**Background**

An integrator sets up driverless carriers for trials in works yards and on campuses. Each vehicle is fitted to one customer's site, with that site's sensors and software. It needs a cabless, battery-electric, four-wheeled research vehicle that carries freight, a computer and sensors. The maker is a small special-vehicle workshop that builds two a year.

**Goals**

- Carry 150 kg on a flat, open surface that takes freight of 0.9 x 0.45 m.
- Reach 40 km/h and run six hours on a charge.
- Climb a 20% ramp continuously, fully loaded.
- Turn round in a yard 7 m wide.
- Let researchers command the drive torque of each wheel separately.
- Let site staff move sensors with hand tools, without drilling or welding.

**Constraints**

- At most 2.8 m long and 1.9 m wide with the wheels turned to any angle, and 1.85 m high with sensors.
- At most 800 kg empty.
- Paved yards and firm gravel, dry weather, up to 30 °C. At least 150 mm of clearance under the body, loaded. Edges of 30 mm are crossed at walking pace, loaded, without hitting the suspension's stops.
- People on either side, and a supervisor at a distance, can stop it. Loss of power must also stop it, within 15 m from full speed on dry asphalt. Stop devices follow IEC 60947-5-1.
- It recharges within 12 hours from the site's charger: direct current, up to 250 V and 32 A.
- It carries a scanning lidar that needs a free view all round, two satellite antennas with 5/8-11 threads, and a 14 inch monitor with VESA 75 holes.
- The workshop cuts, bends, welds and machines. It has no press tools or moulds for so short a run, and two fitters do the assembly.

The designer's answer:

**What the brief asks of each wheel**

I expect 680 kg empty and allow 30 kg for growth, so 860 kg loaded.

- Ramp: 860 x 9.81 x (0.196 + 0.02 rolling) = 1.8 kN. At a tyre radius of 312 mm that is 142 N m per wheel, continuously.
- Bump: with the freight over the rear axle, a rear wheel carries about 250 kg. At 2 g that is 4.9 kN.
- Speed: 40 km/h is 340 rpm at the wheel.

**1. Steer both axles**

With one steered axle, a wheelbase of 1,800 mm and a mean lock of 27°, the outer tyre sweeps a circle of about 9.3 m. Steering both axles in opposite senses brings it to about 5.4 m. Each axle gets a bought electric rack with 64 mm of travel each way.

Turning a loaded wheel at standstill takes about 0.9 x 2,450 N x 0.094 m = 207 N m. The tie rods' levers at lock are 81 and 158 mm, so the rack needs about 3.9 kN. It is rated at 4 kN and peaks at 8.

**2. Four inboard motors, not hub motors**

One motor and a differential per axle cannot set each wheel's torque. A direct hub motor would need 142 N m continuously, seven times what my 20 N m motor gives, and its mass would be unsprung. So each wheel has a 6 kW motor in the body, a gearbox and a half-shaft.

- Ratio: 64/21 x 50/18 = 8.47. At 96% efficiency the wheel gets 163 N m rated and 406 N m peak.
- Top speed needs 2,880 rpm at the motor, where 20 N m is its rated 6 kW.
- The slow pinion's teeth see 152 N m / 22.5 mm = 6.8 kN at peak. Over 25 mm at module 2.5 that is about 350 MPa at the root, which calls for case-hardened 16MnCr5.
- On the ramp the more heavily loaded 6204 layshaft bearing carries about 1.8 kN. With a rating near 13 kN it lasts over 5,000 h at 940 rpm.

Two gearboxes stand back to back with their motors outward. The motors end 3.5 mm inside the side plates, so the module can be 530 mm wide. A fan under each motor removes its estimated 450 W of loss.

**3. A low tub between two equal axle modules**

A single welded frame would be 2.27 m long, with the drives built up inside it. I split it into a battery tub and two modules, identical but for their springs, one turned round. One jig serves both modules, and each is completed on the bench.

Twelve M8 screws and two dowels join a module to the tub. Two wheels at 4.9 kN, 327 mm outboard of the joint, make 3.2 kN m. The six lower screws, 116 mm below the top edge, take about 4.6 kN each, well under the preload of a class 10.9 M8.

**4. The battery sets the tub's height**

Thirty-six cells of 3.7 V and 270 Ah give 133 V and 36 kWh, or 6 kW for six hours. One layer of three rows of twelve fits between the floor at 230 mm and the deck at 371 mm. Cross members part the rows and prop the deck beside the mast's rails. Padded end plates take the rows' side thrust. A polycarbonate cover shields the busbars, and a service disconnect with a 250 A fuse splits the string in the middle.

**5. Suspension around the half-shaft**

Double wishbones leave the axle's height free for the half-shaft. The damper stands beside it on the lower arm.

- Spring: 79,300 x 11⁴ / (8 x 51³ x 9.5) = 115 N/mm.
- Travel: 65 mm of bump, the last 24 against a foam buffer, and 42 of droop. The payload takes an estimated 27 mm at the rear. With the front's springs, 210 mm long when free, that would leave 14 before the foam, too little for a 30 mm edge. So the rear ones are 222 mm long. The damper moves about half as far as the wheel, so they carry the tail at least 20 mm higher, loaded and empty, which leaves 34.
- Rear spring at full bump: 71 x 115 = 8.2 kN, or 8 x 8,200 x 51 / (3.14 x 11³) = 800 MPa. Preset chrome-silicon wire of 1,700 MPa bears about 950.
- At 4.9 kN on the wheel the damper's foot sees about 9.8 kN. Its M12 bolt works in double shear: 9,800 / (2 x 84) = 58 MPa.

The arms are milled from 6061-T6 and the uprights from 7075-T6. At eight arms of each kind a year, forging dies are out of reach.

**6. Brakes that need no current**

Motor braking fails with the supply. Each caliper is hydraulic and also has a spring brake of 450 N m, held off by a magnet. Four of them give 4 x 450 / 0.312 = 5.8 kN, or 6.7 m/s², and stop 860 kg from 40 km/h in 9.2 m.

Two stop buttons and a radio stop trip a safety relay. It cuts the inverters, racks, main contactors and brake magnets, and stays off until it is reset.

**7. A mast that can be rearranged**

A welded mast would be stiffer but fixed. Slotted 30 x 30 mm profile with sliding nuts lets staff move sensors with a hex key. A seat screwed to the front module's cover would fix the nose antenna, so it stands on a 500 mm length of the same profile, which four angles hold across that cover. The lidar stands highest, so nothing on the vehicle stands in its level view. The load board, 1,048 x 520 x 18 mm, lies on the rear module. If all 150 kg stood in the middle of its 588 mm free span, it would bend at 8 MPa.

All 150 kg at the board's front edge would put 750 N on each of two angles on the mast's slots, or 1.5 kN at 2 g. Common slot nuts would hold that by friction alone, so these two angles are screwed to long nuts that stand on the mast's rear foot beam. Each M6 screw then sees 1,500 / 20 = 75 MPa in shear. The load acts 15 mm out from the mast and the angle's toe lies 13 mm below the screw, so it also pulls with 1.5 x 15 / 13 = 1.7 kN.

**8. Cables and hoses**

- Traction cables stay inside and pass from the tub to the modules through grommets.
- Brake hose and brake cable leave the side plate through grommets. P-clips hold them under the upper arm, and a free loop leads on to the caliper.
- The 12 V supply runs along the tub's right side, most signals along the left, and the front inverters' traction cables along both.

**Making**

- Tub and module frames: laser-cut and bent S235, with S355 for the module's loaded plates and bars and for the doublers in the tub's ends. They are MIG welded in a jig. Pivot holes and module threads follow welding.
- Covers and deck: laser-cut 5052-H32, with shallow routed bands.
- Gearbox cases and lids: milled 6061-T6, with bearing seats and dowel holes in one set-up.
- Gears: hobbed, case hardened and ground in the bore; the output wheel's bore is splined.
- Cell holders: printed PETG. Mast: sawn profile, with two long slot nuts milled from S235. Load board: routed plywood.
- Bought: motors, inverters, racks, half-shafts, hubs, calipers, dampers, wheels, cells, switchgear and sensors.

**Assembly and service**

1. Weld and coat the tub and module frames.
2. Build each gearbox, then add the motor with its pinion.
3. Build the rear dampers under a spring clamp, since their springs still press with 1.8 kN at full droop. Lower fans and drives into the modules. Add half-shafts, dampers, hubs, arms and brakes, then raise rack and inverters on their tray.
4. Dowel and screw the modules to the tub.
5. Fit electrics, cells, busbars and pack cover. The disconnect's plug goes in last.
6. Fit deck, covers, mast and load board, then the wheels.

The controller comes down from the belly on its own plate. To reach the battery, the load board comes off, leads are unplugged, and deck and mast lift as one.

**Check against the brief**

- Payload and freight area: met for freight of the stated size, 150 kg on 1,048 x 520 mm. With all of it at the board's front edge, how the mast's slots bear the pull of the two angles' screws is to be tested.
- 40 km/h: met at the motor's rated speed.
- Six hours: to be tested; the battery allows 6 kW on average.
- Ramp: torque met, 163 N m against 142. Continuous climbing isn't shown: 450 W / (0.17 m² x 40 W/m²K) = 66 K puts the motor's case at 96 °C in 30 °C air, to be checked against its rating and tested.
- Turning in 7 m: about 5.4 m by geometry, to be tested.
- Separate wheel torque: met, a motor and inverter each. Movable sensors: met on the mast, its stand and the nose.
- Size: met, against 2.8 x 1.9 x 1.85 m. Straight, it is 2.42 x 1.48 x 1.65 m; at full lock at most 2.55 m long and 1.75 m wide.
- Mass: 680 kg estimated, to be weighed.
- Clearance: met at rest, about 215 mm under the rear with the payload, less what the tyres give, against 150. At full bump about 158 mm is left, and at 4.9 kN the tyres give more than the spare 8, so there it is missed. If the buyer needs 150 in motion too, the bump travel must shrink or the belly rise.
- 30 mm edges: met by geometry. Loaded, the tail stands 27 - 20 = 7 mm into its bump, which leaves 34 before the foam buffer and 58 before the hard stop; to be tested.
- Stopping: 9.2 m of 15 leaves 0.5 s for the brakes' delay, to be tested. Empty, 5.8 kN is 87% of the weight, so the rear wheels may lock; the split between the axles must be worked out. If only the 133 V fails, the buffer battery still holds the brakes off; a trip for that isn't in the model yet.
- Stop devices: one button on each side, in a 22.3 mm hole. IEC 60947-5-1 isn't shown until contacts with direct opening action are specified. The buttons sit only 300 mm above the ground; if people can't reach them in a trial, they must move up to the mast. The radio stop's receiver is on board; its hand-held sender has still to be chosen and its range tested.
- Charging: 270 Ah / 32 A = 8.4 h of 12, at up to 151 V of 250, met.
- Lidar's level view: met, its window starts at 1,576 mm and the camera below ends at 1,402. Sensor interfaces: met, two 5/8-11 threads and VESA 75 holes.

Weak spots still to be put to the buyer:

- The steering linkage suits one steered axle, so the tyres scrub in the tightest turns.
- The antennas are only 413 mm apart, so 10 mm of relative error turns the heading by 1.4°. The mast also hides part of their sky.
- With everything on, the 12 V side draws 145 A. The converter gives 125, and the buffer battery covers the rest for at most 11 Ah / 20 A = 33 minutes. The average draw must be worked out; above 125 A it needs a larger converter.
- Tub and mast are unsealed. The deck has no hatch.
- Empty, the rear wheels have only about 20 mm of droop left.

design.py (build123d, millimetres) builds the pieces and their assembly, and ends with product, the parts list, where each made piece names the folder of its shop programs. Its other words: bodies: what moves as one, the first standing still; joins: how the copies of a body hold; joints: a tree, each at 0 in the pose drawn; stops: copies that meet at the end of a range; loops: pins that close a linkage; couples: gears, screws, belts and cables; rolls: how it runs on the floor; springs: their two ends; cables: drawn only; order: each copy with the way it comes from, and how far; show: about six seconds of the product at work; along: threaded on before the wire is fixed; bends: pressed aside as the other moves; carries: the load of its use; yearly: how many are made in a year; spec: the ratings, loads, sizes and flows of such a product; drives: what moves each axis; tools: tool points with their payload. Part 1 of 5:

FILE: design.py
"""A battery-electric research vehicle with four driven and steered wheels.

A welded tub holds the battery. Two equal axle modules bolt to its ends; each carries two motors with
their gearboxes, a steering rack and two double-wishbone corners. The front is at -x.
"""
from collections import defaultdict
from math import acos, atan2, cos, degrees, hypot, pi, radians, sin, tan

from build123d import *


# ---------------------------------------------------------------- stock
THIN, SHEET, PLATE, SLAB, HEAVY = 1.9, 3.04, 4.76, 6.35, 9.53
BEND_R, THIN_BEND_R = 4, 2
PAN_T, DOUBLER_T, BAR = 3.42, 7.94, 25.4
TUBE, TUBE_WALL, TUBE_R = 31.75, 4, 3
PRESS = 0.06  # interference of a steel shell in an aluminium eye
DOWEL_FIT = 0.03  # a dowel's hole is reamed this much under size to hold it, or over size to slip on it
BEARING_FIT = 0.012  # interference of a bearing on its shaft (k5) and in a fixed seat (N7); its play in a floating one (H7)
SHRINK = 0.04  # interference of a shrunk hub
LEAD_IN = 0.8  # chamfer at the mouth of a seat
BOND = 0.04  # gap of a bonded seat
PITCH = {3: 0.5, 4: 0.7, 5: 0.8, 6: 1, 8: 1.25, 10: 1.5, 12: 1.75}
TAP_DRILL = {3: 2.5, 4: 3.3, 5: 4.2, 6: 5, 8: 6.8, 10: 8.5, 12: 10.2}
CLEAR = {3: 3.4, 4: 4.5, 5: 5.5, 6: 6.6, 8: 9, 10: 11, 12: 13.5}
CLINCH_HOLE, STUD_HOLE = 8.7, 5  # for self-clinching M6 nuts and M5 studs
SIDES = (-1, 1)

# ---------------------------------------------------------------- wheels
WHEELBASE, TRACK = 1800, 1260
TYRE_R, TYRE_W = 312, 215
AXLE_X, AXLE_Z = WHEELBASE / 2, TYRE_R
RIM_LIP_R, RIM_SEAT_R, RIM_HALF_W, RIM_OFFSET = 235, 218, 89, 38  # 7J x 17 ET38
WHEEL_PCD, WHEEL_BOLTS, WHEEL_SPIGOT = 112, 5, 57.1  # 5 x 112, M14 x 1.5
WHEEL_SEAT = 18  # the bolts bear this far from the rim's mounting face
FORK_HALF_ANGLE, FORK_R = 21, 90
FORK_ANGLE = {"front": 95, "rear": 75}
TREAD_BLOCKS = 56

# ---------------------------------------------------------------- tub
BELLY, TUB_TOP = 230, 371
TUB_X, TUB_Y = 573, 450
TUB_SIDE_X, MODULE_Y = 422, 265
FLOOR_TOP, DECK_TOP = BELLY + SHEET, TUB_TOP + SHEET
RIM_W = 34
TUB_OUTLINE = [(TUB_X, MODULE_Y), (TUB_SIDE_X, TUB_Y), (-TUB_SIDE_X, TUB_Y), (-TUB_X, MODULE_Y),
               (-TUB_X, -MODULE_Y), (-TUB_SIDE_X, -TUB_Y), (TUB_SIDE_X, -TUB_Y), (TUB_X, -MODULE_Y)]
DECK_SCREWS = [(x, s * 426) for x in (-365, 0, 365) for s in SIDES] + [(e * 488, s * 332) for e in SIDES for s in SIDES]
JOINT_BOLTS = [(s * y, z) for s in SIDES for y in (110, 170, 230) for z in (255, 340)]
JOINT_DOWEL_Y, JOINT_Z = 170, 300
EARTH_Y, EARTH_Z, DECK_EARTH = (85, 140), 310, (490, -20)
MODULE_EARTH_Y, MODULE_EARTH_Z = (-140, -90, 140), 356
DRAINS = [(x, s * y) for x, y in ((-500, 310), (0, 430), (500, 310)) for s in SIDES]
DUCT_Y, DUCT_D = 36, 48  # cable ducts between tub and module
STOP_Z, STOP_HOLE = 300, 22.3  # IEC 60947-5-1 mounting hole
FOOT_X, FOOT_Z, FOOT_L, FOOT_H = 272, 294, 152, 58
LUG_ROOT, LUG_TIP, LUG_L, LUG_H, LUG_HOLE = 72, 50, 48, 50, 30
NOSE_LUG_Y = 195
RECESS = 1.2
DECK_GLAND, DECK_GLAND_D, DECK_GLAND_PCD = (490, -120), 48, 18
# The far wall carries all that an operator needs, clear of the load board
SOCKET_X, SOCKET_Z, SOCKET_HOLE, RESET_X = 382, 326, 32.5, -70
MAIN_SWITCH_AT, DISCONNECT_AT = (145, 318), (155, 305)  # along the front and the rear slant from the tub's side, and height
DISCONNECT, DISCONNECT_SCREWS = (70, 48), [(x * 42, y * 20) for x in SIDES for y in SIDES]

# ---------------------------------------------------------------- battery
CELL_L, CELL_T, CELL_H = 266, 60, 106
CELL_PITCH, ROW_PITCH = 63, 276
ROWS, CELLS_IN_ROW, CELLS_IN_HOLDER = 3, 12, 4
TERMINAL_X, TERMINAL_W, TERMINAL_H = (ROW_PITCH - CELL_PITCH) / 2, 26, 5
HOLDER_FLOOR, HOLDER_H, HOLDER_L, CELL_PLAY = 3, 18, 271.6, 0.8
CELL_Z = FLOOR_TOP + HOLDER_FLOOR
PACK_TOP = CELL_Z + CELL_H + HOLDER_FLOOR
POST_D, BEAM_W, BEAM_H, BEAM_TAP = 15.875, 38.1, 15.875, 9
END_PLATE_Y, END_PLATE_H = CELLS_IN_ROW * CELL_PITCH / 2 + 0.5, 108
PAD = (240, 68, 3)  # between an end plate and its cell, which squeezes it by a third
POST_Y = END_PLATE_Y + SHEET + POST_D / 2
FOAM_T, FOAM_SQUEEZED, FOAM_Y = 6, 3.6, 360
POST_TOP = PACK_TOP + FOAM_SQUEEZED
CROSS_H, CROSS_END_Y, CROSS_END_H = 100, 386, 129
PROP_Y, PROP_W = (3 * CELL_PITCH, 4 * CELL_PITCH), 16  # the cross members reach up between the busbars, on both sides of each rail
LOOM_Y, LOOM_Z, LANE_Z, LOOM_HOLE = 414, 262, 334, 44
PACK_COVER, PACK_COVER_T, PACK_COVER_R, PACK_COVER_SKIRT = (426, 383.5), 1.5, 3, 30  # half its length and width
PACK_COVER_Z, PACK_COVER_SCREW_Y = POST_TOP + BEAM_H, (-300, 0, 300)
MONITOR_UNIT_Y, MONITOR_UNIT_L, MONITOR_SCREW_Y = 140, 160, 88

# ---------------------------------------------------------------- axle module (the rear one; the front one is turned round)
NOSE_X, MODULE_TOP, SLOPE_X = 1133, 511, 773
INSIDE_Y = MODULE_Y - HEAVY
COVER_TOP = MODULE_TOP + SHEET
SLOPE = degrees(atan2(MODULE_TOP - TUB_TOP, SLOPE_X - TUB_X))
SLOPE_L = hypot(MODULE_TOP - TUB_TOP, SLOPE_X - TUB_X)
PAN_X, PAN_LIP, NOSE_FLANGE = 762, 20, 26
GUSSET, GUSSET_Z = (130, 85), 499
TOP_BAR_X, COVER_SCREW_Y, NOSE_SCREW_X = 792, 240, 1116
SLOPE_SCREWS = [(120, -COVER_SCREW_Y), (120, COVER_SCREW_Y), (27, 0)]
TAB_L, TAB_W = 2 * (SLOPE_SCREWS[2][0] - HEAVY * cos(radians(SLOPE))), 2 * (INSIDE_Y - COVER_SCREW_Y)
RACK_X, RACK_Z, RACK_NOTCH_R, RACK_TRAVEL = 720, 284, 40, 64
RACK_FEET = [(x, s * 70) for x in (-20, 20) for s in SIDES]
TRAY_TOP, TRAY_BLOCK_X, TRAY_BLOCK = BELLY + SLAB, 651, (56, 22.225, 44.45)
TRAY_SCREW_X, TRAY_SCREW_Z, TRAY_BOLT_X = (644, 670), 268, (635, 667)
TRAY_BLOCK_Y = INSIDE_Y - TRAY_BLOCK[1] / 2
CABLE_PORT, HOSE_PORT = (725, 433, 28), (722, 388, 16)
LAMP_PORT = (242, 470, 12)  # y, z and size in the nose
SHAFT_PORT_D = 112
LAMP_SCREW_X, FITTING_Z, WHIP_X = (1086, 1112), 492, 926
LAMP_AT = (1099, 290, 576)
INVERTER_AT, INVERTER_FEET = (634, 147), [(x, y) for x in (-30, 30) for y in (-76, 76)]
INVERTER_EARTH = (-18, 62)
BRAKE_UNIT_AT, BRAKE_UNIT_FEET = (TOP_BAR_X + BAR / 2, 0, MODULE_TOP - BAR / 2), [(-60, 0), (60, 0)]
FAN_AT, FAN, FAN_H, FAN_SCREWS = (1078, 185), 80, 38, [(x * 35.75, y * 35.75) for x in SIDES for y in SIDES]  # under each motor

# ---------------------------------------------------------------- gearbox
# x runs from the output to the motor, z outward from the split
DRIVE_TILT, SPLIT_Y = 40, 32
FAST_MODULE, MOTOR_TEETH, LAY_WHEEL_TEETH = 2, 21, 64
SLOW_MODULE, LAY_PINION_TEETH, OUTPUT_TEETH = 2.5, 18, 50
BACKLASH = 0.15
LAY_X = SLOW_MODULE * (LAY_PINION_TEETH + OUTPUT_TEETH) / 2
MOTOR_X = LAY_X + FAST_MODULE * (MOTOR_TEETH + LAY_WHEEL_TEETH) / 2
RATIO = OUTPUT_TEETH / LAY_PINION_TEETH * LAY_WHEEL_TEETH / MOTOR_TEETH
CASE_H, CASE_FLOOR, LID_H, LID_RECESS = 74, 52, 24, 3
GEAR_ROOM_R, MOTOR_ROOM_R, CASE_WALL, RIB_R = 69, 59, 7, 9
CASE_SCREWS = [(-77, 0), (MOTOR_X + 67, 0)] + [(x, s * y) for x, y in ((-8, 80), (93, 80), (180, 66)) for s in SIDES]
CASE_DOWELS, DOWEL_L, DOWEL_DEPTH = [(LAY_X / 2, s * 80) for s in SIDES], 30, 10  # they guide the lid before it meets the bearings
JACK_HOLES = [(LAY_X / 2 + s * 25, s * 80) for s in SIDES]  # two of the lid's screws push it off by these
PAD_Y, PAD_SCREW_X, PAD_SCREW_Z, PAD_THREAD = 92, (12, 73), (25, 58), 17
PLUG_Z, LEVEL_PLUG_X, LEVEL_PLUG_Y, BOSS_R = 42, 122, 80, 11  # the upper of the two plugs fills, the lower gives the oil's level
HANGER_X = -72
B6204, B6205, B6006 = (20, 47, 14), (25, 52, 15), (30, 55, 13)  # bore, outside, width
SEAT_6204, SEAT_6205, SEAT_6006 = B6204[1] + BEARING_FIT, B6205[1] + BEARING_FIT, B6006[1] - BEARING_FIT
END_FLOAT = 0.3  # behind both bearings in the lid
SEAL, SEAL_SHOULDER = (36, 47, 7), 44  # DIN 3760
ANVIL_WAY, END_CAP = 24, (28, 4)  # an anvil reaches the layshaft's end through this hole, which an end cap VK 28 x 4 then closes
SLOW_FROM, SLOW_W, FAST_FROM, FAST_W = 1, 25, 30, 20
FLANGE_FROM, FLANGE_T, FLANGE_D, FLANGE_PCD, FLANGE_SPIGOT = 78, 12, 100, 86, 70
MOTOR_D, MOTOR_L, MOTOR_BORE, MOTOR_RECESS = 150, 146, 60, 7  # the pinion goes in through the bore
MOTOR_FLANGE, MOTOR_FLANGE_T, MOTOR_SPIGOT, MOTOR_SPIGOT_L, MOTOR_PCD = 130, 12, 110, 6, 145  # 130 mm servo flange with four 9 mm holes
MOTOR_SHAFT, MOTOR_SHAFT_L, MOTOR_SHAFT_END, MOTOR_THREAD = 19, 40, 58, 16  # its shaft 19 x 40 ends 58 from the flange, with a DIN 332 M6 centre
PINION_W, PINION_FROM = MOTOR_SHAFT_L + 1, CASE_H - MOTOR_SHAFT_END - 1
KEYS = {"motor": (6, 6, 32, 3.5), "layshaft": (8, 7, 18, 4)}  # DIN 6885 A: width, height, length, seat
KEY_Z = {"motor": CASE_H - MOTOR_SHAFT_END + MOTOR_SHAFT_L / 2, "layshaft": FAST_FROM + FAST_W / 2 + 1}
SPLINE_MODULE, SPLINE_TEETH, SPLINE_ANGLE, SPLINE_PLAY = 0.8, 34, 25, 0.04  # involute teeth under the output wheel, cut with a gear hob
SPLINE_D, SPLINE_BORE, SPLINE_TO, RUN_OUT_D, RUN_OUT_TO = SPLINE_MODULE * (SPLINE_TEETH + 2), 25.8, 32, 25, 45
CIRCLIP, CIRCLIP_GROOVE = (27.6, 35, 1.5), 1.6  # DIN 471 29 x 1.5

# ---------------------------------------------------------------- corner: x from the axle, y from the middle, z from the axle
PIVOT_Y = 298
LOWER_X, LOWER_Z, LOWER_L, LOWER_DROOP = 90, -62, 250, 8  # its pivots stand clear of the tie rod's boot at lock
UPPER_X, UPPER_Z, UPPER_L, UPPER_DROOP = 104, 144, 216, 3
BUMP_SWING, DROOP_SWING = 15, 10  # of the lower arm: 65 of bump and 42 of droop
LOWER_BALL = (0, PIVOT_Y + LOWER_L * cos(radians(LOWER_DROOP)), LOWER_Z - LOWER_L * sin(radians(LOWER_DROOP)))
UPPER_BALL = (0, PIVOT_Y + UPPER_L * cos(radians(UPPER_DROOP)), UPPER_Z - UPPER_L * sin(radians(UPPER_DROOP)))
# At lock the inner wheel stands at 31 degrees and the outer at 24: Ackermann for one steered axle, which lies midway between crab and counter-steer.
TIE_BALL, RACK_BALL = (-155, 505, -55), (RACK_X - AXLE_X, 296, RACK_Z - AXLE_Z)
TIE_L = (Vector(TIE_BALL) - Vector(RACK_BALL)).length
ARM_T, EYE, EYE_R = 20, 32, 29
LOWER_ARM_T, LOWER_NOSE = 28, 205  # from its nose on, the lower arm is as thin as the upper and clears the upright
EYE_FROM, EYE_TO = -16, 14  # outward from the middle of its clevis
BUSH_D, SLEEVE_D, SLEEVE_L, CLEVIS_H = 24, 16, 40, 36
CLEVIS_GAP = SLEEVE_L + 0.2  # the bolt draws the cheeks on to the sleeve
PIVOT_HOLE = 12.2
BALL_R, BALL_HOUSING_D, BALL_REACH = 16, 42, 22
DAMPER_X, DAMPER_TOP_Z, DAMPER_ARM, DAMPER_EYE_W = -51, 180, 160, 24
DAMPER_SLOT, DAMPER_SLOT_L, DAMPER_SLOT_R = DAMPER_EYE_W + 0.06, (36, 26), 10  # inboard and outboard of the bolt, which draws it on to the eye
BRAKE_HOSE_D, BRAKE_CABLE_D = 7, 9
P_CLIP_AT, P_CLIP_ANGLE = (-78, 120), 20  # under the upper arm, they keep hose and cable off spring and half-shaft
P_CLIP_W, P_CLIP_TAB, P_CLIP_WALL, P_CLIP_REACH = 15, 1.6, 2.5, 14.5  # DIN 3016-1; the reach is from the screw to the line's skin
# 115 N/mm. The rear springs hold the tail 20 above the drawn height when empty and 7 below it when loaded; the buffer begins at 41 of 65, and spring and buffer bear over 2 g before the skirt meets the tube.
SPRING_D, SPRING_WIRE, SPRING_COILS, SPRING_FREE = 62, 11, 9.5, {"front": 210, "rear": 222}
SPRING_FROM, SPRING_TO, DAMPER_TUBE_D, DAMPER_TUBE_TOP = 64, 250, 36, 190
SPRING_SPIGOT, BUFFER_SQUEEZE = SPRING_D - 2 * SPRING_WIRE - 0.5, 13
UPRIGHT_Y, UPRIGHT_T, LUG_T, LUG_W = 585, 25, 25, 36
HUB_PILOT, HUB_BOLT, HUB_FACE_Y = 76, 41, 660
CALIPER_BOLTS, SPRING_BRAKE = [(95, -50), (95, 50)], (60, 70, 156)  # the can's diameter, length and distance from the axle
INNER_JOINT_Y, OUTER_JOINT_Y, JOINT_L = SPLIT_Y + FLANGE_FROM + FLANGE_T + 22, 532, 40
JOINT_BALL, JOINT_BALL_PCD, STAR_R = 19, 68, 29
WHEEL_FACE_Y = TRACK / 2 + RIM_OFFSET
DISC_Y, DISC_T, DISC_D, DISC_BORE = 590, 9.2, 330, 228
BELL_D, BELL_FACE_Y, BELL_PCD, BELL_SCREWS = 262, 655, 244, 12
BELL_STEP_R, BELL_STEP = 106, 3
LOCATING_SCREW, LOCATING_SINK = (WHEEL_PCD / 2, 0), 13.8  # holds the bell on the hub while the wheel is off

# ---------------------------------------------------------------- mast, of 30 x 30 profile with 8 mm slots
PROFILE, POST_PROFILE = 30, 40
SLOT, SLOT_LIP, SLOT_DEPTH, KEY_HOLE = 8.2, 2.2, 9, 7  # a 5 mm key is 5.8 across its corners
RAIL_Y, RAIL_L = 220, 1040
RAIL_ANGLES_X = (-320, -26, 320)
ANGLE_L, ANGLE_W, ANGLE_T, ANGLE_HOLE = 28, 26, 4, PROFILE / 2
BEAM_L = 2 * RAIL_Y + PROFILE
BEAM_TOP = DECK_TOP + 2 * PROFILE
MAST_X, MAST_HALF_X, MAST_HALF_Y, TOWER_TOP = 10, 130, 180, 1092
LOW_RUNG, MID_RUNG, TOP_RUNG = 716, 861, TOWER_TOP - PROFILE / 2
PORTAL_TOP, LIDAR_POST_L, LIDAR_PLATE, LIDAR_SCREW = 1369, 177, 90, 26
STAND_X, STAND_Y, STAND_TOP = -480, 60, 609
PIVOT_REACH = 24
BRACE_FROM = Vector(STAND_X + PROFILE / 2 + PIVOT_REACH, 0, STAND_TOP - PROFILE / 2)
BRACE_TO = Vector(MAST_X - MAST_HALF_X - PROFILE / 2 - PIVOT_REACH, 0, LOW_RUNG)
NOSE_ANTENNA_X, ANTENNA_D, ANTENNA_POST_L = 893, 150, 86
ANTENNA_BASE_D, ANTENNA_BASE_T, ANTENNA_SCREW_Y, ANTENNA_SINK = 76, 8, 27, 4.6
GROUND_PLANE, NOSE_ANGLE_Y = (146, 90), 90  # the angles that hold the nose antenna's beam stand this far from the middle
ANTENNA_THREAD = (15.875, 25.4 / 11)  # 5/8-11 UNC
SHELF_SCREW_Y = {"computer": (-120, 120), "receiver": (-15, 95)}
COMPUTER, COMPUTER_Y, COMPUTER_FEET = (136, 330, 166), -20, [(x, y) for x in (-76, 76) for y in (-125, 125)]
RECEIVER, RECEIVER_Y, RECEIVER_FEET = (134, 110, 52), 35, [(-45, 0), (45, 0)]
TRAY_X, TRAY_W, TRAY_FRONT, TRAY_APRON, TRAY_SCREW = -12, 352, -255, 50, 72
SCREEN, SCREEN_TILT, SCREEN_Y, SCREEN_LIFT, VESA = (334, 204, 10), 10, -224, 10, 75
STAND_T, STAND_W, CLIP_Z, CLIP_H = 2.28, 210, 136, 30
BOARD_FROM, BOARD_TO, BOARD_W, BOARD_T = 158, 1206, 520, 18
BOARD_BEAM_X, BOARD_SCREW_Y = MAST_X + MAST_HALF_X + PROFILE, (-170, 0, 170)
LONG_NUT_FOOT = COVER_TOP - PROFILE - ANGLE_HOLE - BEAM_TOP  # from the screw of an angle under the board's beam down to the foot beam

# ---------------------------------------------------------------- electrics in the tub's end bays
CONTACTOR_AT, CONTACTOR_FEET = (468, 0), [(x, y) for x in (-30, 30) for y in (-118, 118)]
CONVERTER_AT, SAFETY_RELAY_AT, BOX_FEET = (-464, 205), (484, -215), [(0, -78), (0, 78)]
BUFFER_AT, BUFFER, BUFFER_FEET = (-478, -192), (110, 150, 87), [(0, -85), (0, 85)]
BUFFER_TERMINALS = [(17, 72), (36, 72)]  # x and height, on its inner end
CONTROLLER_AT, CONTROLLER, STANDOFF = (-478, 0), (100, 160, 1.6), 12
CONTROLLER_HOLES = [(x, y) for x in (-45, 45) for y in (-75, 0, 75)]
CONTROLLER_SCREWS = [(x, y) for x in (-45, 45) for y in (-94, 94)]
PLUG_H = 9
CONTROLLER_PLUGS = {"supply": (38, 60), "contactors": (38, 27), "rear bus": (38, -20), "computer": (38, -55),
                    "inlet": (-38, 55), "front bus": (-38, 20), "lamps": (-38, -20), "safety relay": (-38, -55)}
SWITCH_AT, SWITCH_FEET = (380, -40), [(0, -78), (0, 78)]


def damper_length(swing):
    """From eye to eye, with the lower arm raised by this angle."""
    droop = radians(LOWER_DROOP - swing)
    return hypot(DAMPER_ARM * cos(droop), DAMPER_TOP_Z - LOWER_Z + DAMPER_ARM * sin(droop))


DAMPER_L = damper_length(0)
DAMPER_BUMP, DAMPER_DROOP = DAMPER_L - damper_length(BUMP_SWING), damper_length(-DROOP_SWING) - DAMPER_L

# ================================================================ features that many pieces share
UP = (Align.CENTER, Align.CENTER, Align.MIN)
CUT = Mode.SUBTRACT


def at(origin, z=(0, 0, 1), x=None):
    """A place whose z axis points this way."""
    return Plane(origin, x_dir=x, z_dir=z).location


def polar(r, angle):
    return r * cos(radians(angle)), r * sin(radians(angle))


def circle_of(d, count, start=0):
    return [polar(d / 2, start + 360 * k / count) for k in range(count)]


def shifted(points, by):
    return [(x + by[0], y + by[1]) for x, y in points]


def block(x, y, z, r=0, mode=Mode.ADD):
    """A block between these limits, its upright edges rounded by r."""
    with BuildSketch(Plane.XY.offset(z[0])) as plan:
        with Locations((sum(x) / 2, sum(y) / 2)):
            RectangleRounded(x[1] - x[0], y[1] - y[0], r) if r else Rectangle(x[1] - x[0], y[1] - y[0])
    extrude(plan.sketch, z[1] - z[0], mode=mode)


def boss(d, start, end, points=((0, 0),), plane=Plane.XY, mode=Mode.ADD):
    """Cylinders on the plane's points, between two heights along its normal."""
    with Locations([plane.location * Pos(x, y, min(start, end)) for x, y in points]):
        Cylinder(d / 2, abs(end - start), align=UP, mode=mode)


def bore(d, start, end, points=((0, 0),), plane=Plane.XY):
    boss(d, start, end, points, plane, CUT)


def tapped(d, mouth, end, points=((0, 0),), plane=Plane.XY):
    """Blind threads from mouth to end; the tap drill goes two pitches further."""
    bore(d, mouth, end, points, plane)
    bore(TAP_DRILL[d], mouth, end + 2 * PITCH[d] * (1 if end > mouth else -1), points, plane)


def lead_in(d, mouth, inward, points=((0, 0),), plane=Plane.XY, size=LEAD_IN):
    """Chamfers the mouth of a bore that runs on up (1) or down (-1) the plane's normal."""
    with Locations([plane.location * Pos(x, y, mouth) * Rot(90 - 90 * inward, 0, 0) for x, y in points]):
        Cone(d / 2 + size, d / 2, size, align=UP, mode=CUT)


def holes(d, points):
    """Round holes in the sketch."""
    with Locations(points):
        Circle(d / 2, mode=CUT)


def turned(*profile, mode=Mode.ADD):
    """Revolves a profile of (radius, z) about z."""
    with BuildSketch(Plane.XZ) as half:
        outline(profile)
    revolve(half.sketch, Axis.Z, mode=mode)


def outline(points, r=0, mode=Mode.ADD):
    """A polygon in the sketch, with its corners rounded by r."""
    area = sum(a[0] * b[1] - a[1] * b[0] for a, b in zip(points, [*points[1:], points[0]]))
    with BuildSketch() as shape:
        Polygon(*(points if area > 0 else points[::-1]), align=None)
        if r:
            fillet(shape.vertices(), r)
    add(shape.sketch, mode=mode)


def folded(points, t, r, plane):
    """The section of a bent sheet whose outer face runs through the points, turning left."""
    path = [Vector(p) for p in points]
    ways = [(b - a).normalized() for a, b in zip(path, path[1:])]
    left = [Vector(-w.Y, w.X) for w in ways]
    mitres = [left[0], *((a + b) / (1 + a.dot(b)) for a, b in zip(left, left[1:])), left[-1]]
    inner = [p + m * t for p, m in zip(path, mitres)]
    with BuildSketch(plane) as section:
        with BuildLine():
            FilletPolyline(*path, radius=r + t)
            FilletPolyline(*inner, radius=r)
            Line(path[0], inner[0])
            Line(path[-1], inner[-1])
        make_face()
    return section.sketch


def mirrored_in_y(points):
    return [*points, *((x, -y) for x, y in reversed(points) if y)]


def mirrored_in_x(points):
    return [*points, *((-x, y) for x, y in reversed(points) if x)]


def gear_section(module, teeth, z, angle=20, backlash=BACKLASH, addendum=1):
    """Involute teeth of this pressure angle, the first one on +x."""
    pitch_r = module * teeth / 2
    base_r, tip_r, root_r = pitch_r * cos(radians(angle)), pitch_r + addendum * module, pitch_r - 1.25 * module

    def half_angle(r):
        roll = acos(min(base_r / r, 1))
        return degrees((pi * module / 2 - backlash) / (2 * pitch_r) + tan(radians(angle)) - radians(angle) - tan(roll) + roll)

    start_r = max(base_r, root_r)
    radii = (start_r, start_r + 0.4 * (tip_r - start_r), tip_r)
    gap = 180 / teeth - half_angle(start_r)
    with BuildLine() as tooth:
        for s in SIDES:
            ThreePointArc(*(polar(r, s * half_angle(r)) for r in radii))
            if start_r > root_r:
                Line(*(polar(r, s * half_angle(start_r)) for r in (root_r, start_r)))
        ThreePointArc(*(polar(tip_r, s * half_angle(tip_r)) for s in (-1, 0, 1)))
        ThreePointArc(*(polar(root_r, 180 / teeth + s * gap) for s in (-1, 0, 1)))
    with BuildSketch(Plane.XY.offset(z)) as section:
        make_face([edge.rotate(Axis.Z, 360 * k / teeth) for k in range(teeth) for edge in tooth.edges()])
    return section.sketch


def keyway(shaft_d, key, start, end):
    """The slot through a hub, on +x."""
    width, height, _, seat = KEYS[key]
    block((0, shaft_d / 2 + height - seat + 0.3), (-width / 2, width / 2), (start, end), mode=CUT)


def key_seat(shaft_d, key, middle):
    """The round-ended seat in a shaft, on +x."""
    width, _, length, seat = KEYS[key]
    with BuildSketch(Plane((shaft_d / 2 - seat, 0, middle), x_dir=(0, 0, 1), z_dir=(1, 0, 0))) as slot:
        SlotOverall(length, width)
    extrude(slot.sketch, seat + 1, mode=CUT)


def spline(d, start, end, mode=Mode.ADD):
    """The serration of a half-shaft."""
    with BuildSketch(Plane.XY.offset(start)) as teeth:
        outline([polar(d / 2 - 1.2 * (k % 2), 10 * k) for k in range(36)])
    extrude(teeth.sketch, end - start, mode=mode)


def pleats(start, end, count, depth):
    """The outer (radius, z) of a bellows from one crest to another."""
    return [(start[0] + (end[0] - start[0]) * k / (2 * count) - depth * (k % 2), start[1] + (end[1] - start[1]) * k / (2 * count))
            for k in range(2 * count + 1)]


ALONG_X = Plane.YZ  # points are (y, z), heights are x
ALONG_Y = Plane.ZX  # points are (z, x), heights are y


# ================================================================ tub
BOXES = {"Contactor box": (CONTACTOR_AT, CONTACTOR_FEET), "Converter": (CONVERTER_AT, BOX_FEET), "Buffer battery": (BUFFER_AT, BUFFER_FEET),
         "Safety relay": (SAFETY_RELAY_AT, BOX_FEET)}
FLOOR_STUDS = [p for centre, feet in BOXES.values() for p in shifted(feet, centre)]
DECK_NUTS = [(x, s * (RAIL_Y + PROFILE / 2 + ANGLE_HOLE)) for x in RAIL_ANGLES_X for s in SIDES]
ROW_X = [ROW_PITCH * (k - (ROWS - 1) / 2) for k in range(ROWS)]
CROSS_X = [ROW_PITCH * (k - ROWS / 2) for k in range(ROWS + 1)]
CELL_Y = [CELL_PITCH * (k - (CELLS_IN_ROW - 1) / 2) for k in range(CELLS_IN_ROW)]
LUG_Y = [CELL_Y[0], -CELL_PITCH / 2, CELL_PITCH / 2, CELL_Y[-1]]  # the string's ends, and the break in its middle
TERMINAL_Z, PACK_END_X = CELL_Z + CELL_H + TERMINAL_H, ROW_X[-1] + TERMINAL_X


def slant(end, along, z):
    """A plane on the outside of the far wall's front (-1) or rear (1) slant."""
    start, finish = Vector(end * TUB_SIDE_X, TUB_Y, z), Vector(end * TUB_X, MODULE_Y, z)
    run = (finish - start).normalized()
    return Plane(start + run * along, x_dir=run, z_dir=run.cross(Vector(0, 0, -end)))


MAIN_SWITCH_PANEL, DISCONNECT_PANEL = slant(-1, *MAIN_SWITCH_AT), slant(1, *DISCONNECT_AT)


def make_tub_floor():
    with BuildPart() as floor:
        with BuildSketch():
            outline(TUB_OUTLINE, BEND_R + SHEET)
            with Locations(CONTROLLER_AT):
                RectangleRounded(CONTROLLER[0] + 8, CONTROLLER[1] + 8, 5, mode=CUT)
            holes(CLINCH_HOLE, shifted(CONTROLLER_SCREWS, CONTROLLER_AT))
            holes(STUD_HOLE, FLOOR_STUDS)
            holes(6, DRAINS)
            holes(16, [(x, s * POST_Y) for x in ROW_X for s in SIDES])
        extrude(amount=SHEET)
    return floor.part


def make_controller_plate():
    """It closes the floor's opening, and comes down with the controller on it."""
    with BuildPart() as plate:
        with BuildSketch():
            RectangleRounded(CONTROLLER[0] + 28, CONTROLLER[1] + 48, 6)
            holes(CLEAR[6], CONTROLLER_SCREWS)
            holes(4.2, CONTROLLER_HOLES)
        extrude(amount=SHEET)
    return plate.part


def make_tub_wall():
    """One of two halves, butt welded in the middle of each end."""
    with BuildPart() as wall:
        extrude(folded([(TUB_X, 0), *TUB_OUTLINE[:4], (-TUB_X, 0)], SHEET, BEND_R, Plane.XY), TUB_TOP - FLOOR_TOP, dir=(0, 0, 1))
        bore(STOP_HOLE, TUB_Y - 5, TUB_Y, [(STOP_Z - FLOOR_TOP, 0)], ALONG_Y)
        bore(11, -TUB_X, TUB_X, [(y, z - FLOOR_TOP) for y, z in (*JOINT_BOLTS, (JOINT_DOWEL_Y, JOINT_Z)) if y > 0], ALONG_X)
        bore(DUCT_D, -TUB_X, TUB_X, [(DUCT_Y, JOINT_Z - FLOOR_TOP)], ALONG_X)
    return wall.part


def make_service_wall():
    """The far half, with the holes of charge socket, reset button, main switch and service disconnect."""
    switch, disconnect = (slant(end, along, z - FLOOR_TOP) for end, (along, z) in zip(SIDES, (MAIN_SWITCH_AT, DISCONNECT_AT)))
    with BuildPart() as wall:
        add(make_tub_wall())
        bore(SOCKET_HOLE, TUB_Y - 5, TUB_Y, [(SOCKET_Z - FLOOR_TOP, SOCKET_X)], ALONG_Y)
        bore(STOP_HOLE, TUB_Y - 5, TUB_Y, [(STOP_Z - FLOOR_TOP, RESET_X)], ALONG_Y)
        bore(STOP_HOLE, -5, 1, plane=switch)
        with BuildSketch(disconnect.offset(1)) as window:
            RectangleRounded(DISCONNECT[0] + 1, DISCONNECT[1] + 1, 6)
        extrude(window.sketch, -6, mode=CUT)
        bore(4, -5, 1, DISCONNECT_SCREWS, disconnect)
    return wall.part


def make_tub_doubler():
    """Inside each end wall it takes a module's bolts and dowels; drawn in y and z."""
    with BuildPart() as doubler:
        with BuildSketch():
            outline(mirrored_in_x([(250, FLOOR_TOP), (250, TUB_TOP - SLAB)]), 2)
            with Locations((0, JOINT_Z)):
                SlotCenterToCenter(2 * DUCT_Y, DUCT_D + 14, mode=CUT)
            holes(CLEAR[8], JOINT_BOLTS)
            holes(8.3, [(s * JOINT_DOWEL_Y, JOINT_Z) for s in SIDES])
            holes(6, [(s * y, EARTH_Z) for y in EARTH_Y for s in SIDES])
        extrude(amount=DOUBLER_T)
    return doubler.part


def make_tub_rim():
    """The flange that the deck is screwed to."""
    with BuildPart() as rim:
        with BuildSketch() as ring:
            outline(TUB_OUTLINE)
            offset(amount=-SHEET - 0.2, kind=Kind.INTERSECTION)
            opening = offset(ring.sketch, -RIM_W, kind=Kind.INTERSECTION, mode=Mode.PRIVATE)
            add(opening, mode=CUT)
            fillet(ring.vertices(), BEND_R + 2)
            holes(6, DECK_SCREWS)
        extrude(amount=SLAB)
    return rim.part


def make_cross_member():
    """Parts the rows of cells, stiffens the floor, carries the looms, and props the deck under the mast's rails."""
    half = TUB_Y - SHEET
    with BuildPart() as member:
        with BuildSketch():
            outline(mirrored_in_x([(half - 8, 0), (half, 8), (half, CROSS_END_H), (CROSS_END_Y, CROSS_END_H), (CROSS_END_Y, CROSS_H)]))
            with Locations([(s * y, CROSS_H - 10) for y in PROP_Y for s in SIDES]):
                RectangleRounded(PROP_W, TUB_TOP - FLOOR_TOP - CROSS_H + 10, 2, align=(Align.CENTER, Align.MIN))
            holes(LOOM_HOLE, [(s * LOOM_Y, z - FLOOR_TOP) for z in (LOOM_Z, LANE_Z) for s in SIDES])
            holes(56, [(126 * k, CROSS_H / 2 + 4) for k in range(-2, 3)])
        extrude(amount=SHEET)
    return member.part


def make_end_plate():
    """Welded between two cross members, it takes the thrust of a row of cells on the whole face of the last one."""
    half = (ROW_PITCH - SHEET) / 2
    with BuildPart() as plate:
        with BuildSketch():
            outline(mirrored_in_x([(half - 6, 0), (half, 6), (half, END_PLATE_H)]))
        extrude(amount=SHEET)
    return plate.part


def make_lug_foot():
    with BuildPart() as foot:
        with BuildSketch():
            RectangleRounded(FOOT_L, FOOT_H, 8)
            holes(8.5, [(x, y) for x in (-60, 60) for y in (-13, 13)])
        extrude(amount=PLATE)
    return foot.part


def make_lug():
    """A tapered channel for attachments, on the tub's sides and both noses. Its top is z = 0 and it points to +y."""
    flare = atan2((LUG_ROOT - LUG_TIP) / 2, LUG_L)
    along, outward = Vector(-sin(flare), cos(flare), 0), Vector(cos(flare), sin(flare), 0)
    outer_r, length = BEND_R + SHEET, LUG_L / cos(flare)
    root = Vector(LUG_ROOT / 2 - outer_r, 0, 0)
    with BuildPart() as lug:
        with BuildSketch(Plane(root, x_dir=outward, z_dir=-along)):
            with Locations((0, -outer_r)):
                Circle(outer_r)
                Circle(BEND_R, mode=CUT)
                Rectangle(outer_r, outer_r, align=(Align.MIN, Align.MIN), mode=Mode.INTERSECT)
        extrude(amount=-length)
        with BuildSketch(Plane(root + outward * BEND_R, x_dir=along, z_dir=outward)) as cheek:
            outline([(0, -outer_r), (length, -outer_r), (length, -LUG_H), (-0.8, -LUG_H), (-0.8, -outer_r - 4)])
            fillet(cheek.vertices().group_by(Axis.X)[-1].sort_by(Axis.Y)[0], 30)
        extrude(amount=SHEET)
        mirror(about=Plane.YZ)
        with BuildSketch():
            outline(mirrored_in_x([(root.X, 0), (root.X - length * sin(flare), LUG_L)]))
            holes(CLEAR[8], [(0, LUG_HOLE)])
        extrude(amount=-SHEET)
    return lug.part


def recess(*shapes):
    with BuildSketch(Plane.XY.offset(SHEET)) as beads:
        for points in shapes:
            outline(points, 7)
    extrude(beads.sketch, -RECESS, mode=CUT)


def make_deck():
    bead = mirrored_in_x([(378, 396), (432, 322), (405, 296), (250, 296), (205, 336)])
    with BuildPart() as deck:
        with BuildSketch():
            outline(TUB_OUTLINE, BEND_R + SHEET)
            holes(CLEAR[6], DECK_SCREWS)
            holes(CLINCH_HOLE, [*DECK_NUTS, DECK_EARTH])
            holes(DECK_GLAND_D, [DECK_GLAND])
            holes(STUD_HOLE, shifted(SWITCH_FEET, SWITCH_AT))
        extrude(amount=SHEET)
        recess(bead, [(x, -y) for x, y in bead])
    return deck.part


# ================================================================ battery
def make_cell():
    with BuildPart() as cell:
        block((-CELL_L / 2, CELL_L / 2), (-CELL_T / 2, CELL_T / 2), (0, CELL_H), 3)
        for s in SIDES:
            block((s * TERMINAL_X - TERMINAL_W / 2, s * TERMINAL_X + TERMINAL_W / 2), (-TERMINAL_W / 2, TERMINAL_W / 2), (CELL_H, CELL_H + TERMINAL_H))
        bore(6, CELL_H - 4, CELL_H + TERMINAL_H, [(s * TERMINAL_X, 0) for s in SIDES])
    return cell.part


def make_cell_holder():
    """Takes four cells from below; turned over, it caps them and leaves their terminals free."""
    pockets = [CELL_PITCH * (k - (CELLS_IN_HOLDER - 1) / 2) for k in range(CELLS_IN_HOLDER)]
    with BuildPart() as holder:
        with BuildSketch():
            RectangleRounded(HOLDER_L, CELLS_IN_HOLDER * CELL_PITCH, 3)
            with Locations([(s * 75, y) for s in SIDES for y in pockets]):
                RectangleRounded(100, 44, 5, mode=CUT)
        extrude(amount=HOLDER_H)
        with BuildSketch(Plane.XZ):  # room for the cross members' welds
            for s in SIDES:
                outline([(s * HOLDER_L / 2, 0), (s * HOLDER_L / 2, HOLDER_FLOOR), (s * (HOLDER_L / 2 - HOLDER_FLOOR), 0)])
        extrude(amount=HOLDER_L, both=True, mode=CUT)
        with BuildSketch(Plane.XY.offset(HOLDER_FLOOR)):
            with Locations([(0, y) for y in pockets]):
                RectangleRounded(CELL_L + CELL_PLAY, CELL_T + CELL_PLAY, 2)
        extrude(amount=HOLDER_H, mode=CUT)
    return holder.part


def make_busbar():
    with BuildPart() as bar:
        with BuildSketch():
            RectangleRounded(CELL_PITCH + TERMINAL_W, TERMINAL_W, 4)
            holes(CLEAR[6], [(s * CELL_PITCH / 2, 0) for s in SIDES])
        extrude(amount=SHEET)
    return bar.part


def make_battery_post():
    """It stands in a hole of the floor, flush with its underside."""
    height = POST_TOP - BELLY
    with BuildPart() as post:
        Cylinder(POST_D / 2, height, align=UP)
        tapped(8, height, height - 18)
    return post.part


def make_battery_beam():
    """Holds a row of cells down and carries the cover; it lies along y."""
    half = POST_Y + 12
    with BuildPart() as beam:
        block((-BEAM_W / 2, BEAM_W / 2), (-half, half), (0, BEAM_H))
        bore(CLEAR[8], 0, BEAM_H, [(0, s * POST_Y) for s in SIDES])
        tapped(4, BEAM_H, BEAM_H - BEAM_TAP, [(0, y) for y in PACK_COVER_SCREW_Y])
        tapped(4, BEAM_W / 2, BEAM_W / 2 - BEAM_TAP, [(MONITOR_UNIT_Y + s * MONITOR_SCREW_Y, BEAM_H / 2) for s in SIDES], ALONG_X)
    return beam.part


def make_battery_foam():
    """Under a beam, whose underside is z = 0. Where the beam bows most, it still presses on a cell with nearly the cell's weight."""
    with BuildPart() as foam:
        block((-BEAM_W / 2, BEAM_W / 2), (-FOAM_Y, FOAM_Y), (-FOAM_T, 0))
    return foam.part


def make_cell_pad():
    with BuildPart() as pad:
        Box(*PAD, align=UP)
    return pad.part


def make_pack_cover():
    """Keeps fingers, tools and the deck off the busbars. Its underside is z = 0."""
    (x, y), t, r = PACK_COVER, PACK_COVER_T, PACK_COVER_R
    hem = t - PACK_COVER_SKIRT
    with BuildPart() as cover:
        for plane, half, width in ((Plane.XZ, x, y), (Plane.YZ, y, x)):
            extrude(folded([(half, hem), (half, t), (-half, t), (-half, hem)], t, r, plane), width - r - 2 * t, both=True)
        with BuildSketch() as openings:
            with Locations([(cross, s * prop) for cross in CROSS_X for prop in PROP_Y for s in SIDES]):
                RectangleRounded(SHEET + 3, PROP_W + 3, 1.5)
            with Locations([(row, screw) for row in ROW_X for screw in PACK_COVER_SCREW_Y]):
                Circle(3)
            with Locations(DECK_NUTS):
                Circle(4.5)
        extrude(openings.sketch, t, mode=CUT)
        for row in ROW_X:
            block((row - BEAM_W / 2 - 1, row + BEAM_W / 2 + 1), (-y, y), (hem, 0), mode=CUT)
            for s in SIDES:
                block((row - BEAM_W / 2 - 1, row + BEAM_W / 2 + 1), sorted((s * y, s * (y - r - 2 * t))), (0, t), mode=CUT)
        for lead, half in [(lug, 5.8) for lug in LUG_Y] + [(0, 3)]:  # the pack's four leads and the monitor's
            block((x - t, x), (lead - half, lead + half), (hem, -r - 2), mode=CUT)
    return cover.part


def make_cell_monitor():
    """Its back, x = 0, lies on the beam."""
    with BuildPart() as unit:
        block((0, 44), (-MONITOR_UNIT_L / 2, MONITOR_UNIT_L / 2), (-7, 7), 2)
        block((0, 3), (-MONITOR_SCREW_Y - 8, MONITOR_SCREW_Y + 8), (-7, 7))
        block((44, 52), (-25, 25), (-6, 4))
        bore(CLEAR[4], 0, 3, [(s * MONITOR_SCREW_Y, 0) for s in SIDES], ALONG_X)
    return unit.part


# ================================================================ axle module
def make_side_plate():
    """Drawn in the module's x and z."""
    with BuildPart() as plate:
        with BuildSketch():
            outline([(TUB_X, BELLY), (NOSE_X, BELLY), (NOSE_X, MODULE_TOP), (SLOPE_X, MODULE_TOP), (TUB_X, TUB_TOP)])
            with Locations((RACK_X, BELLY)):
                SlotCenterToCenter(2 * (RACK_Z - BELLY), 2 * RACK_NOTCH_R, rotation=90, mode=CUT)
            holes(SHAFT_PORT_D, [(AXLE_X, AXLE_Z)])
            for x, z, d in (CABLE_PORT, HOSE_PORT):
                holes(d, [(x, z)])
            holes(CLEAR[6], [(x, TRAY_SCREW_Z) for x in TRAY_SCREW_X])
            holes(6, [(x, FITTING_Z) for x in (*LAMP_SCREW_X, WHIP_X)])
        extrude(amount=HEAVY)
    return plate.part


def make_gusset():
    """Leads a damper's thrust from the side plate into the top bar."""
    length, width = GUSSET
    with BuildPart() as gusset:
        with BuildSketch():
            outline([(8, 0), (length, 0), (length, 10), (10, width), (0, width), (0, 8)])
        extrude(amount=SLAB)
    return gusset.part


def make_bulkhead():
    """The module's face to the tub, drawn in y and z."""
    with BuildPart() as bulkhead:
        with BuildSketch():
            outline(mirrored_in_x([(INSIDE_Y, BELLY), (INSIDE_Y, TUB_TOP)]))
            holes(8, JOINT_BOLTS)
            holes(8 - DOWEL_FIT, [(s * JOINT_DOWEL_Y, JOINT_Z) for s in SIDES])
            holes(DUCT_D, [(s * DUCT_Y, JOINT_Z) for s in SIDES])
            holes(6, [(y, MODULE_EARTH_Z) for y in MODULE_EARTH_Y])
        extrude(amount=HEAVY)
    return bulkhead.part


def make_module_pan():
    """Floor, nose and top flange of a module in one sheet; its lip is the strut between the lower arms."""
    floor = (BELLY, BELLY + PAN_T)
    with BuildPart() as pan:
        path = [(PAN_X, BELLY + PAN_LIP), (PAN_X, BELLY), (NOSE_X, BELLY), (NOSE_X, MODULE_TOP), (NOSE_X - NOSE_FLANGE, MODULE_TOP)]
        extrude(folded(path, PAN_T, BEND_R, Plane.XZ), INSIDE_Y, both=True)
        for y in (s * (SPLIT_Y + PLUG_Z) for s in SIDES):  # ways in to each gearbox's lower screws and drain plug
            block((1036, 1104), (y - 32, y + 32), floor, 10, CUT)
            block((790, 846), (y - 16, y + 16), floor, 10, CUT)
        with BuildSketch(Plane.XY.offset(BELLY)) as inlets:  # for the fans
            with Locations([(FAN_AT[0], s * FAN_AT[1]) for s in SIDES]):
                for x in range(-30, 31, 10):
                    with Locations((x, 0)):
                        SlotOverall(2 * (37 ** 2 - x ** 2) ** 0.5, 6.5, rotation=90)
                with Locations(FAN_SCREWS):
                    Circle(CLEAR[4] / 2)
        extrude(inlets.sketch, PAN_T, mode=CUT)
        bore(CLINCH_HOLE, MODULE_TOP - PAN_T, MODULE_TOP, [(NOSE_SCREW_X, s * COVER_SCREW_Y) for s in SIDES])
        bore(LAMP_PORT[2], NOSE_X - PAN_T, NOSE_X, [(s * LAMP_PORT[0], LAMP_PORT[1]) for s in SIDES], ALONG_X)
    return pan.part


GEARBOX_SCREWS = [(0, s * (SPLIT_Y + z)) for s in SIDES for z in PAD_SCREW_Z]


def make_top_bar():
    """The strut between the dampers; it carries the top cover and the brake unit."""
    with BuildPart() as bar:
        Box(BAR, 2 * INSIDE_Y, BAR)
        tapped(6, BAR / 2, BAR / 2 - 12, [(0, s * COVER_SCREW_Y) for s in SIDES])
        tapped(6, BAR / 2, BAR / 2 - 12, BRAKE_UNIT_FEET, ALONG_X)
    return bar.part


def make_hanger_tube():
    """Takes the gearboxes' plates."""
    with BuildPart() as tube:
        with BuildSketch(Plane.XZ):
            RectangleRounded(TUBE, TUBE, TUBE_R + 2)
            RectangleRounded(TUBE - 2 * TUBE_WALL, TUBE - 2 * TUBE_WALL, 1, mode=CUT)
        extrude(amount=INSIDE_Y, both=True)
        bore(3, 0, TUBE, [(0, 0)], ALONG_X)  # vent
        bore(16, -TUBE, TUBE, GEARBOX_SCREWS)
    return tube.part


def make_weld_bush():
    """Welded through the hanger tube and dressed flush, it gives a bolt its thread."""
    return ring(8, POST_D, TUBE)


def make_seat_bar():
    """The gearboxes lie on it."""
    with BuildPart() as bar:
        Box(BAR, 2 * INSIDE_Y, BAR)
        bore(CLEAR[8], -BAR, BAR, GEARBOX_SCREWS)
    return bar.part


def make_pivot_cheek():
    """Two make a clevis, welded on with a spacer between them. The pivot is the z axis, and the root lies at -x."""
    root = MODULE_Y - PIVOT_Y
    with BuildPart() as cheek:
        with BuildSketch():
            Circle(CLEVIS_H / 2)
            outline(mirrored_in_y([(root, CLEVIS_H / 2), (0, CLEVIS_H / 2)]))
            holes(PIVOT_HOLE, [(0, 0)])
        extrude(amount=SLAB)
    return cheek.part

def make_cover_tab():
    """Takes a screw of the sloping cover."""
    with BuildPart() as tab:
        with BuildSketch():
            RectangleRounded(TAB_L, TAB_W, 3)
            holes(6, [(0, 0)])
        extrude(amount=-SLAB)
    return tab.part


def make_rack_tray():
    """Carries rack and inverters, takes the inverters' heat, and closes the module from below."""
    with BuildPart() as tray:
        with BuildSketch():
            outline(mirrored_in_y([(TUB_X + HEAVY + 2, INSIDE_Y - 1), (PAN_X - 2, INSIDE_Y - 1)]), 12)
            with Locations([(RACK_X + x, s * (INVERTER_AT[1] + 20)) for x in (-36, -8, 8, 24) for s in SIDES]):  # the fans' air leaves here, past the inverters
                SlotOverall(110, 8, rotation=90, mode=CUT)
            holes(CLEAR[10], [(x, s * TRAY_BLOCK_Y) for x in TRAY_BOLT_X for s in SIDES])
            holes(CLEAR[8], shifted(RACK_FEET, (RACK_X, 0)))
            holes(5, [p for s in SIDES for p in shifted(INVERTER_FEET, (INVERTER_AT[0], s * INVERTER_AT[1]))])
        extrude(amount=SLAB)
    return tray.part


def make_tray_block():
    """Screwed inside a side plate, it takes the tray's bolts from below. x is the module's."""
    length, width, height = TRAY_BLOCK
    with BuildPart() as piece:
        block((TRAY_BLOCK_X - length / 2, TRAY_BLOCK_X + length / 2), (-width / 2, width / 2), (0, height))
        tapped(10, 0, 21, [(x, 0) for x in TRAY_BOLT_X])
        bore(6, -width, width, [(TRAY_SCREW_Z - TRAY_TOP, x) for x in TRAY_SCREW_X], ALONG_Y)
    return piece.part


ANTENNA_SCREWS = [(0, s * ANTENNA_SCREW_Y) for s in SIDES]
COVER_NUTS = [(NOSE_ANTENNA_X + e * (PROFILE / 2 + ANGLE_HOLE), s * NOSE_ANGLE_Y) for e in SIDES for s in SIDES]


def make_top_cover():
    band = mirrored_in_y([(1088, 105), (1020, 160), (812, 160), (812, 116), (975, 116), (1032, 72)])
    with BuildPart() as cover:
        with BuildSketch():
            outline(mirrored_in_y([(SLOPE_X, MODULE_Y), (NOSE_X, MODULE_Y)]), 2)
            holes(CLEAR[6], [(x, s * COVER_SCREW_Y) for x in (TOP_BAR_X, NOSE_SCREW_X) for s in SIDES])
            holes(CLINCH_HOLE, COVER_NUTS)
        extrude(amount=SHEET)
        recess(band)
    return cover.part


def make_slope_cover():
    """x runs up the slope."""
    middle = mirrored_in_y([(48, 12), (62, 22), (200, 22), (214, 12)])
    outer = [(48, 146), (48, 190), (90, 184), (128, 138), (214, 132), (214, 98), (126, 104), (96, 98)]
    with BuildPart() as cover:
        with BuildSketch():
            outline(mirrored_in_y([(2.5, MODULE_Y), (SLOPE_L - 0.3, MODULE_Y)]), 2)
            holes(CLEAR[6], SLOPE_SCREWS)
        extrude(amount=SHEET)
        recess(middle, outer, [(x, -y) for x, y in outer])
    return cover.part


def make_lamp_bracket():
    """Its upright leg lies on the side plate, y = 0; its top is z = 0."""
    drop = COVER_TOP - FITTING_Z
    with BuildPart() as bracket:
        extrude(folded([(44, 0), (0, 0), (0, -drop - 10)], SHEET, BEND_R, Plane.YZ), 24, both=True)
        bore(CLEAR[6], 0, SHEET, [(-drop, x - sum(LAMP_SCREW_X) / 2) for x in LAMP_SCREW_X], ALONG_Y)
        bore(CLEAR[8], -SHEET, 0, [(0, LAMP_AT[1] - MODULE_Y)])
    return bracket.part


def make_lamp():
    """It shines along +x; its foot is z = 0."""
    axis = LAMP_AT[2] - COVER_TOP
    with BuildPart() as lamp:
        boss(70, -12, 28, [(0, axis)], ALONG_X)
        fillet(lamp.edges().filter_by(GeomType.CIRCLE), 3)
        bore(58, 25, 28, [(0, axis)], ALONG_X)
        bore(72, 15, 16, [(0, axis)], ALONG_X)  # seam of the bezel
        boss(68, 15, 16, [(0, axis)], ALONG_X)
        boss(48, -28, -12, [(0, axis)], ALONG_X)
        for y in range(-27, 28, 9):  # cooling fins
            reach = (33 ** 2 - y ** 2) ** 0.5
            block((-30, -12), (y - 1.2, y + 1.2), (axis - reach, axis + reach))
        block((-12, 12), (-14, 14), (0, axis - 28), 4)
        bore(8, 0, 14)
    return lamp.part


def grommet(hole, grip, leads=()):
    """Its flange lies on z = 0, its barb behind a wall of this thickness. leads: (diameter, place) of those that its web grips."""
    r = hole / 2
    with BuildPart() as ring:
        turned((r - 3, 3), (r + 2, 3), (r + 3.5, 1.5), (r + 3.5, 0), (r, 0), (r, -grip), (r + 0.8, -grip), (r - 0.8, -grip - 3), (r - 3, -grip - 3))
        if leads:
            boss(hole - 4, 0, 3)
        for d, where in leads:
            bore(d, 0, 3, [where])
    return ring.part


# ================================================================ gearbox
def case_plan(wall):
    """The room round the gears, grown by wall."""
    big, small = GEAR_ROOM_R + wall, MOTOR_ROOM_R + wall
    lean = degrees(acos((big - small) / (MOTOR_X - LAY_X)))
    (ax, ay), (bx, by) = polar(big, lean), polar(small, lean)
    with Locations((LAY_X / 2, 0)):
        SlotCenterToCenter(LAY_X, 2 * big)
    outline(mirrored_in_y([(LAY_X + ax, ay), (MOTOR_X + bx, by)]))
    with Locations((MOTOR_X, 0)):
        Circle(small)


def gear_room(z):
    with BuildSketch(Plane.XY.offset(z)) as room:
        case_plan(0)
    return room.sketch


MOTOR_SCREWS = shifted(circle_of(MOTOR_PCD, 4, 45), (MOTOR_X, 0))


def case_outside():
    """Wall, screw ribs, the two mounting pads, and bosses for the plugs and the motor's screws."""
    with BuildSketch() as plan:
        case_plan(CASE_WALL)
        with Locations((LAY_X / 2, 0)):
            RectangleRounded(LAY_X + 36, 2 * PAD_Y, RIB_R)
        with Locations(CASE_SCREWS):
            Circle(RIB_R)
        with Locations(MOTOR_SCREWS + [(LEVEL_PLUG_X, s * (LEVEL_PLUG_Y - BOSS_R)) for s in SIDES]):
            Circle(BOSS_R)
        offset(amount=10)
        offset(amount=-10)
    return plan.sketch


def make_gearbox_case():
    with BuildPart() as case:
        extrude(case_outside(), CASE_H)
        extrude(gear_room(0), CASE_FLOOR, mode=CUT)
        for x, seat, width in ((0, SEAT_6006, B6006[2]), (LAY_X, SEAT_6204, B6204[2])):
            bore(seat, CASE_FLOOR, CASE_FLOOR + width, [(x, 0)])
            lead_in(seat, CASE_FLOOR, 1, [(x, 0)])
        bore(39, CASE_FLOOR, CASE_FLOOR + B6204[2] + 2, [(LAY_X, 0)])
        for x, through, seat, depth in ((0, SEAL_SHOULDER, SEAL[1], SEAL[2]), (LAY_X, ANVIL_WAY, *END_CAP), (MOTOR_X, MOTOR_BORE, MOTOR_SPIGOT, MOTOR_RECESS)):
            bore(through, CASE_FLOOR, CASE_H, [(x, 0)])
            bore(seat, CASE_H - depth, CASE_H, [(x, 0)])
            lead_in(seat, CASE_H, -1, [(x, 0)])
        tapped(8, CASE_H, CASE_H - MOTOR_THREAD, MOTOR_SCREWS)
        tapped(6, 0, 14, CASE_SCREWS)
        bore(6 - DOWEL_FIT, 0, DOWEL_DEPTH + 1, CASE_DOWELS)
        for s in SIDES:
            tapped(8, s * PAD_Y, s * (PAD_Y - PAD_THREAD), [(z, x) for x in PAD_SCREW_X for z in PAD_SCREW_Z], ALONG_Y)
        bore(10, -100, MOTOR_X + 100, [(0, PLUG_Z)], ALONG_X)  # drain and breather
        bore(10, -PAD_Y, PAD_Y, [(PLUG_Z, LEVEL_PLUG_X)], ALONG_Y)
    return case.part


def make_gearbox_lid():
    with BuildPart() as lid:
        extrude(case_outside(), -LID_H)
        extrude(gear_room(0), -LID_RECESS, mode=CUT)
        for x, seat, (_, outside, width) in ((0, SEAT_6205, B6205), (LAY_X, SEAT_6204, B6204)):
            bore(seat, 0, -LID_RECESS - width - END_FLOAT, [(x, 0)])
            lead_in(seat, -LID_RECESS, -1, [(x, 0)])
            bore(outside - 8, 0, -LID_RECESS - width - 2, [(x, 0)])
        with BuildSketch(Plane.XY.offset(-LID_H)) as pockets:  # what is left between them are the ribs
            case_plan(0)
            with Locations((0, 0), (LAY_X, 0)):
                Circle(33, mode=CUT)
                Rectangle(6, 2 * PAD_Y, mode=CUT)
            with Locations((MOTOR_X - 10, 0)):
                Rectangle(6, 2 * PAD_Y, mode=CUT)
            Rectangle(4 * MOTOR_X, 6, mode=CUT)
            offset(amount=-7)
            offset(amount=7)
        extrude(amount=16, mode=CUT)
        bore(CLEAR[6], -LID_H, 0, CASE_SCREWS)
        bore(6 + DOWEL_FIT, -LID_H, 0, CASE_DOWELS)
        bore(6, -LID_H, 0, JACK_HOLES)
    return lid.part


def make_gearbox_plate():
    """Ties a gearbox to the hanger tube; y is the gearbox's z, less the middle of its pad."""
    half = (PAD_SCREW_Z[1] - PAD_SCREW_Z[0]) / 2
    with BuildPart() as plate:
        with BuildSketch():
            outline(mirrored_in_y([(HANGER_X - 15, half + 14), (PAD_SCREW_X[1] + 15, half + 14)]), 4)
            holes(CLEAR[8], [(x, s * half) for x in (HANGER_X, *PAD_SCREW_X) for s in SIDES])
        extrude(amount=PLATE)
    return plate.part


def shaft_profile(*steps, lead=0.5):
    """(radius, z) of a shaft from (diameter, from, to) steps, with a lead-in at both ends."""
    points = [p for d, start, end in steps for p in ((d / 2, start), (d / 2, end))]
    (r0, z0), (r1, z1) = points[0], points[-1]
    return [(0, z0), (r0 - lead, z0), (r0, z0 + lead), *points[1:-1], (r1, z1 - lead), (r1 - lead, z1), (0, z1)]


LAY_SEAT, OUTPUT_SEAT = 25, B6006[0]
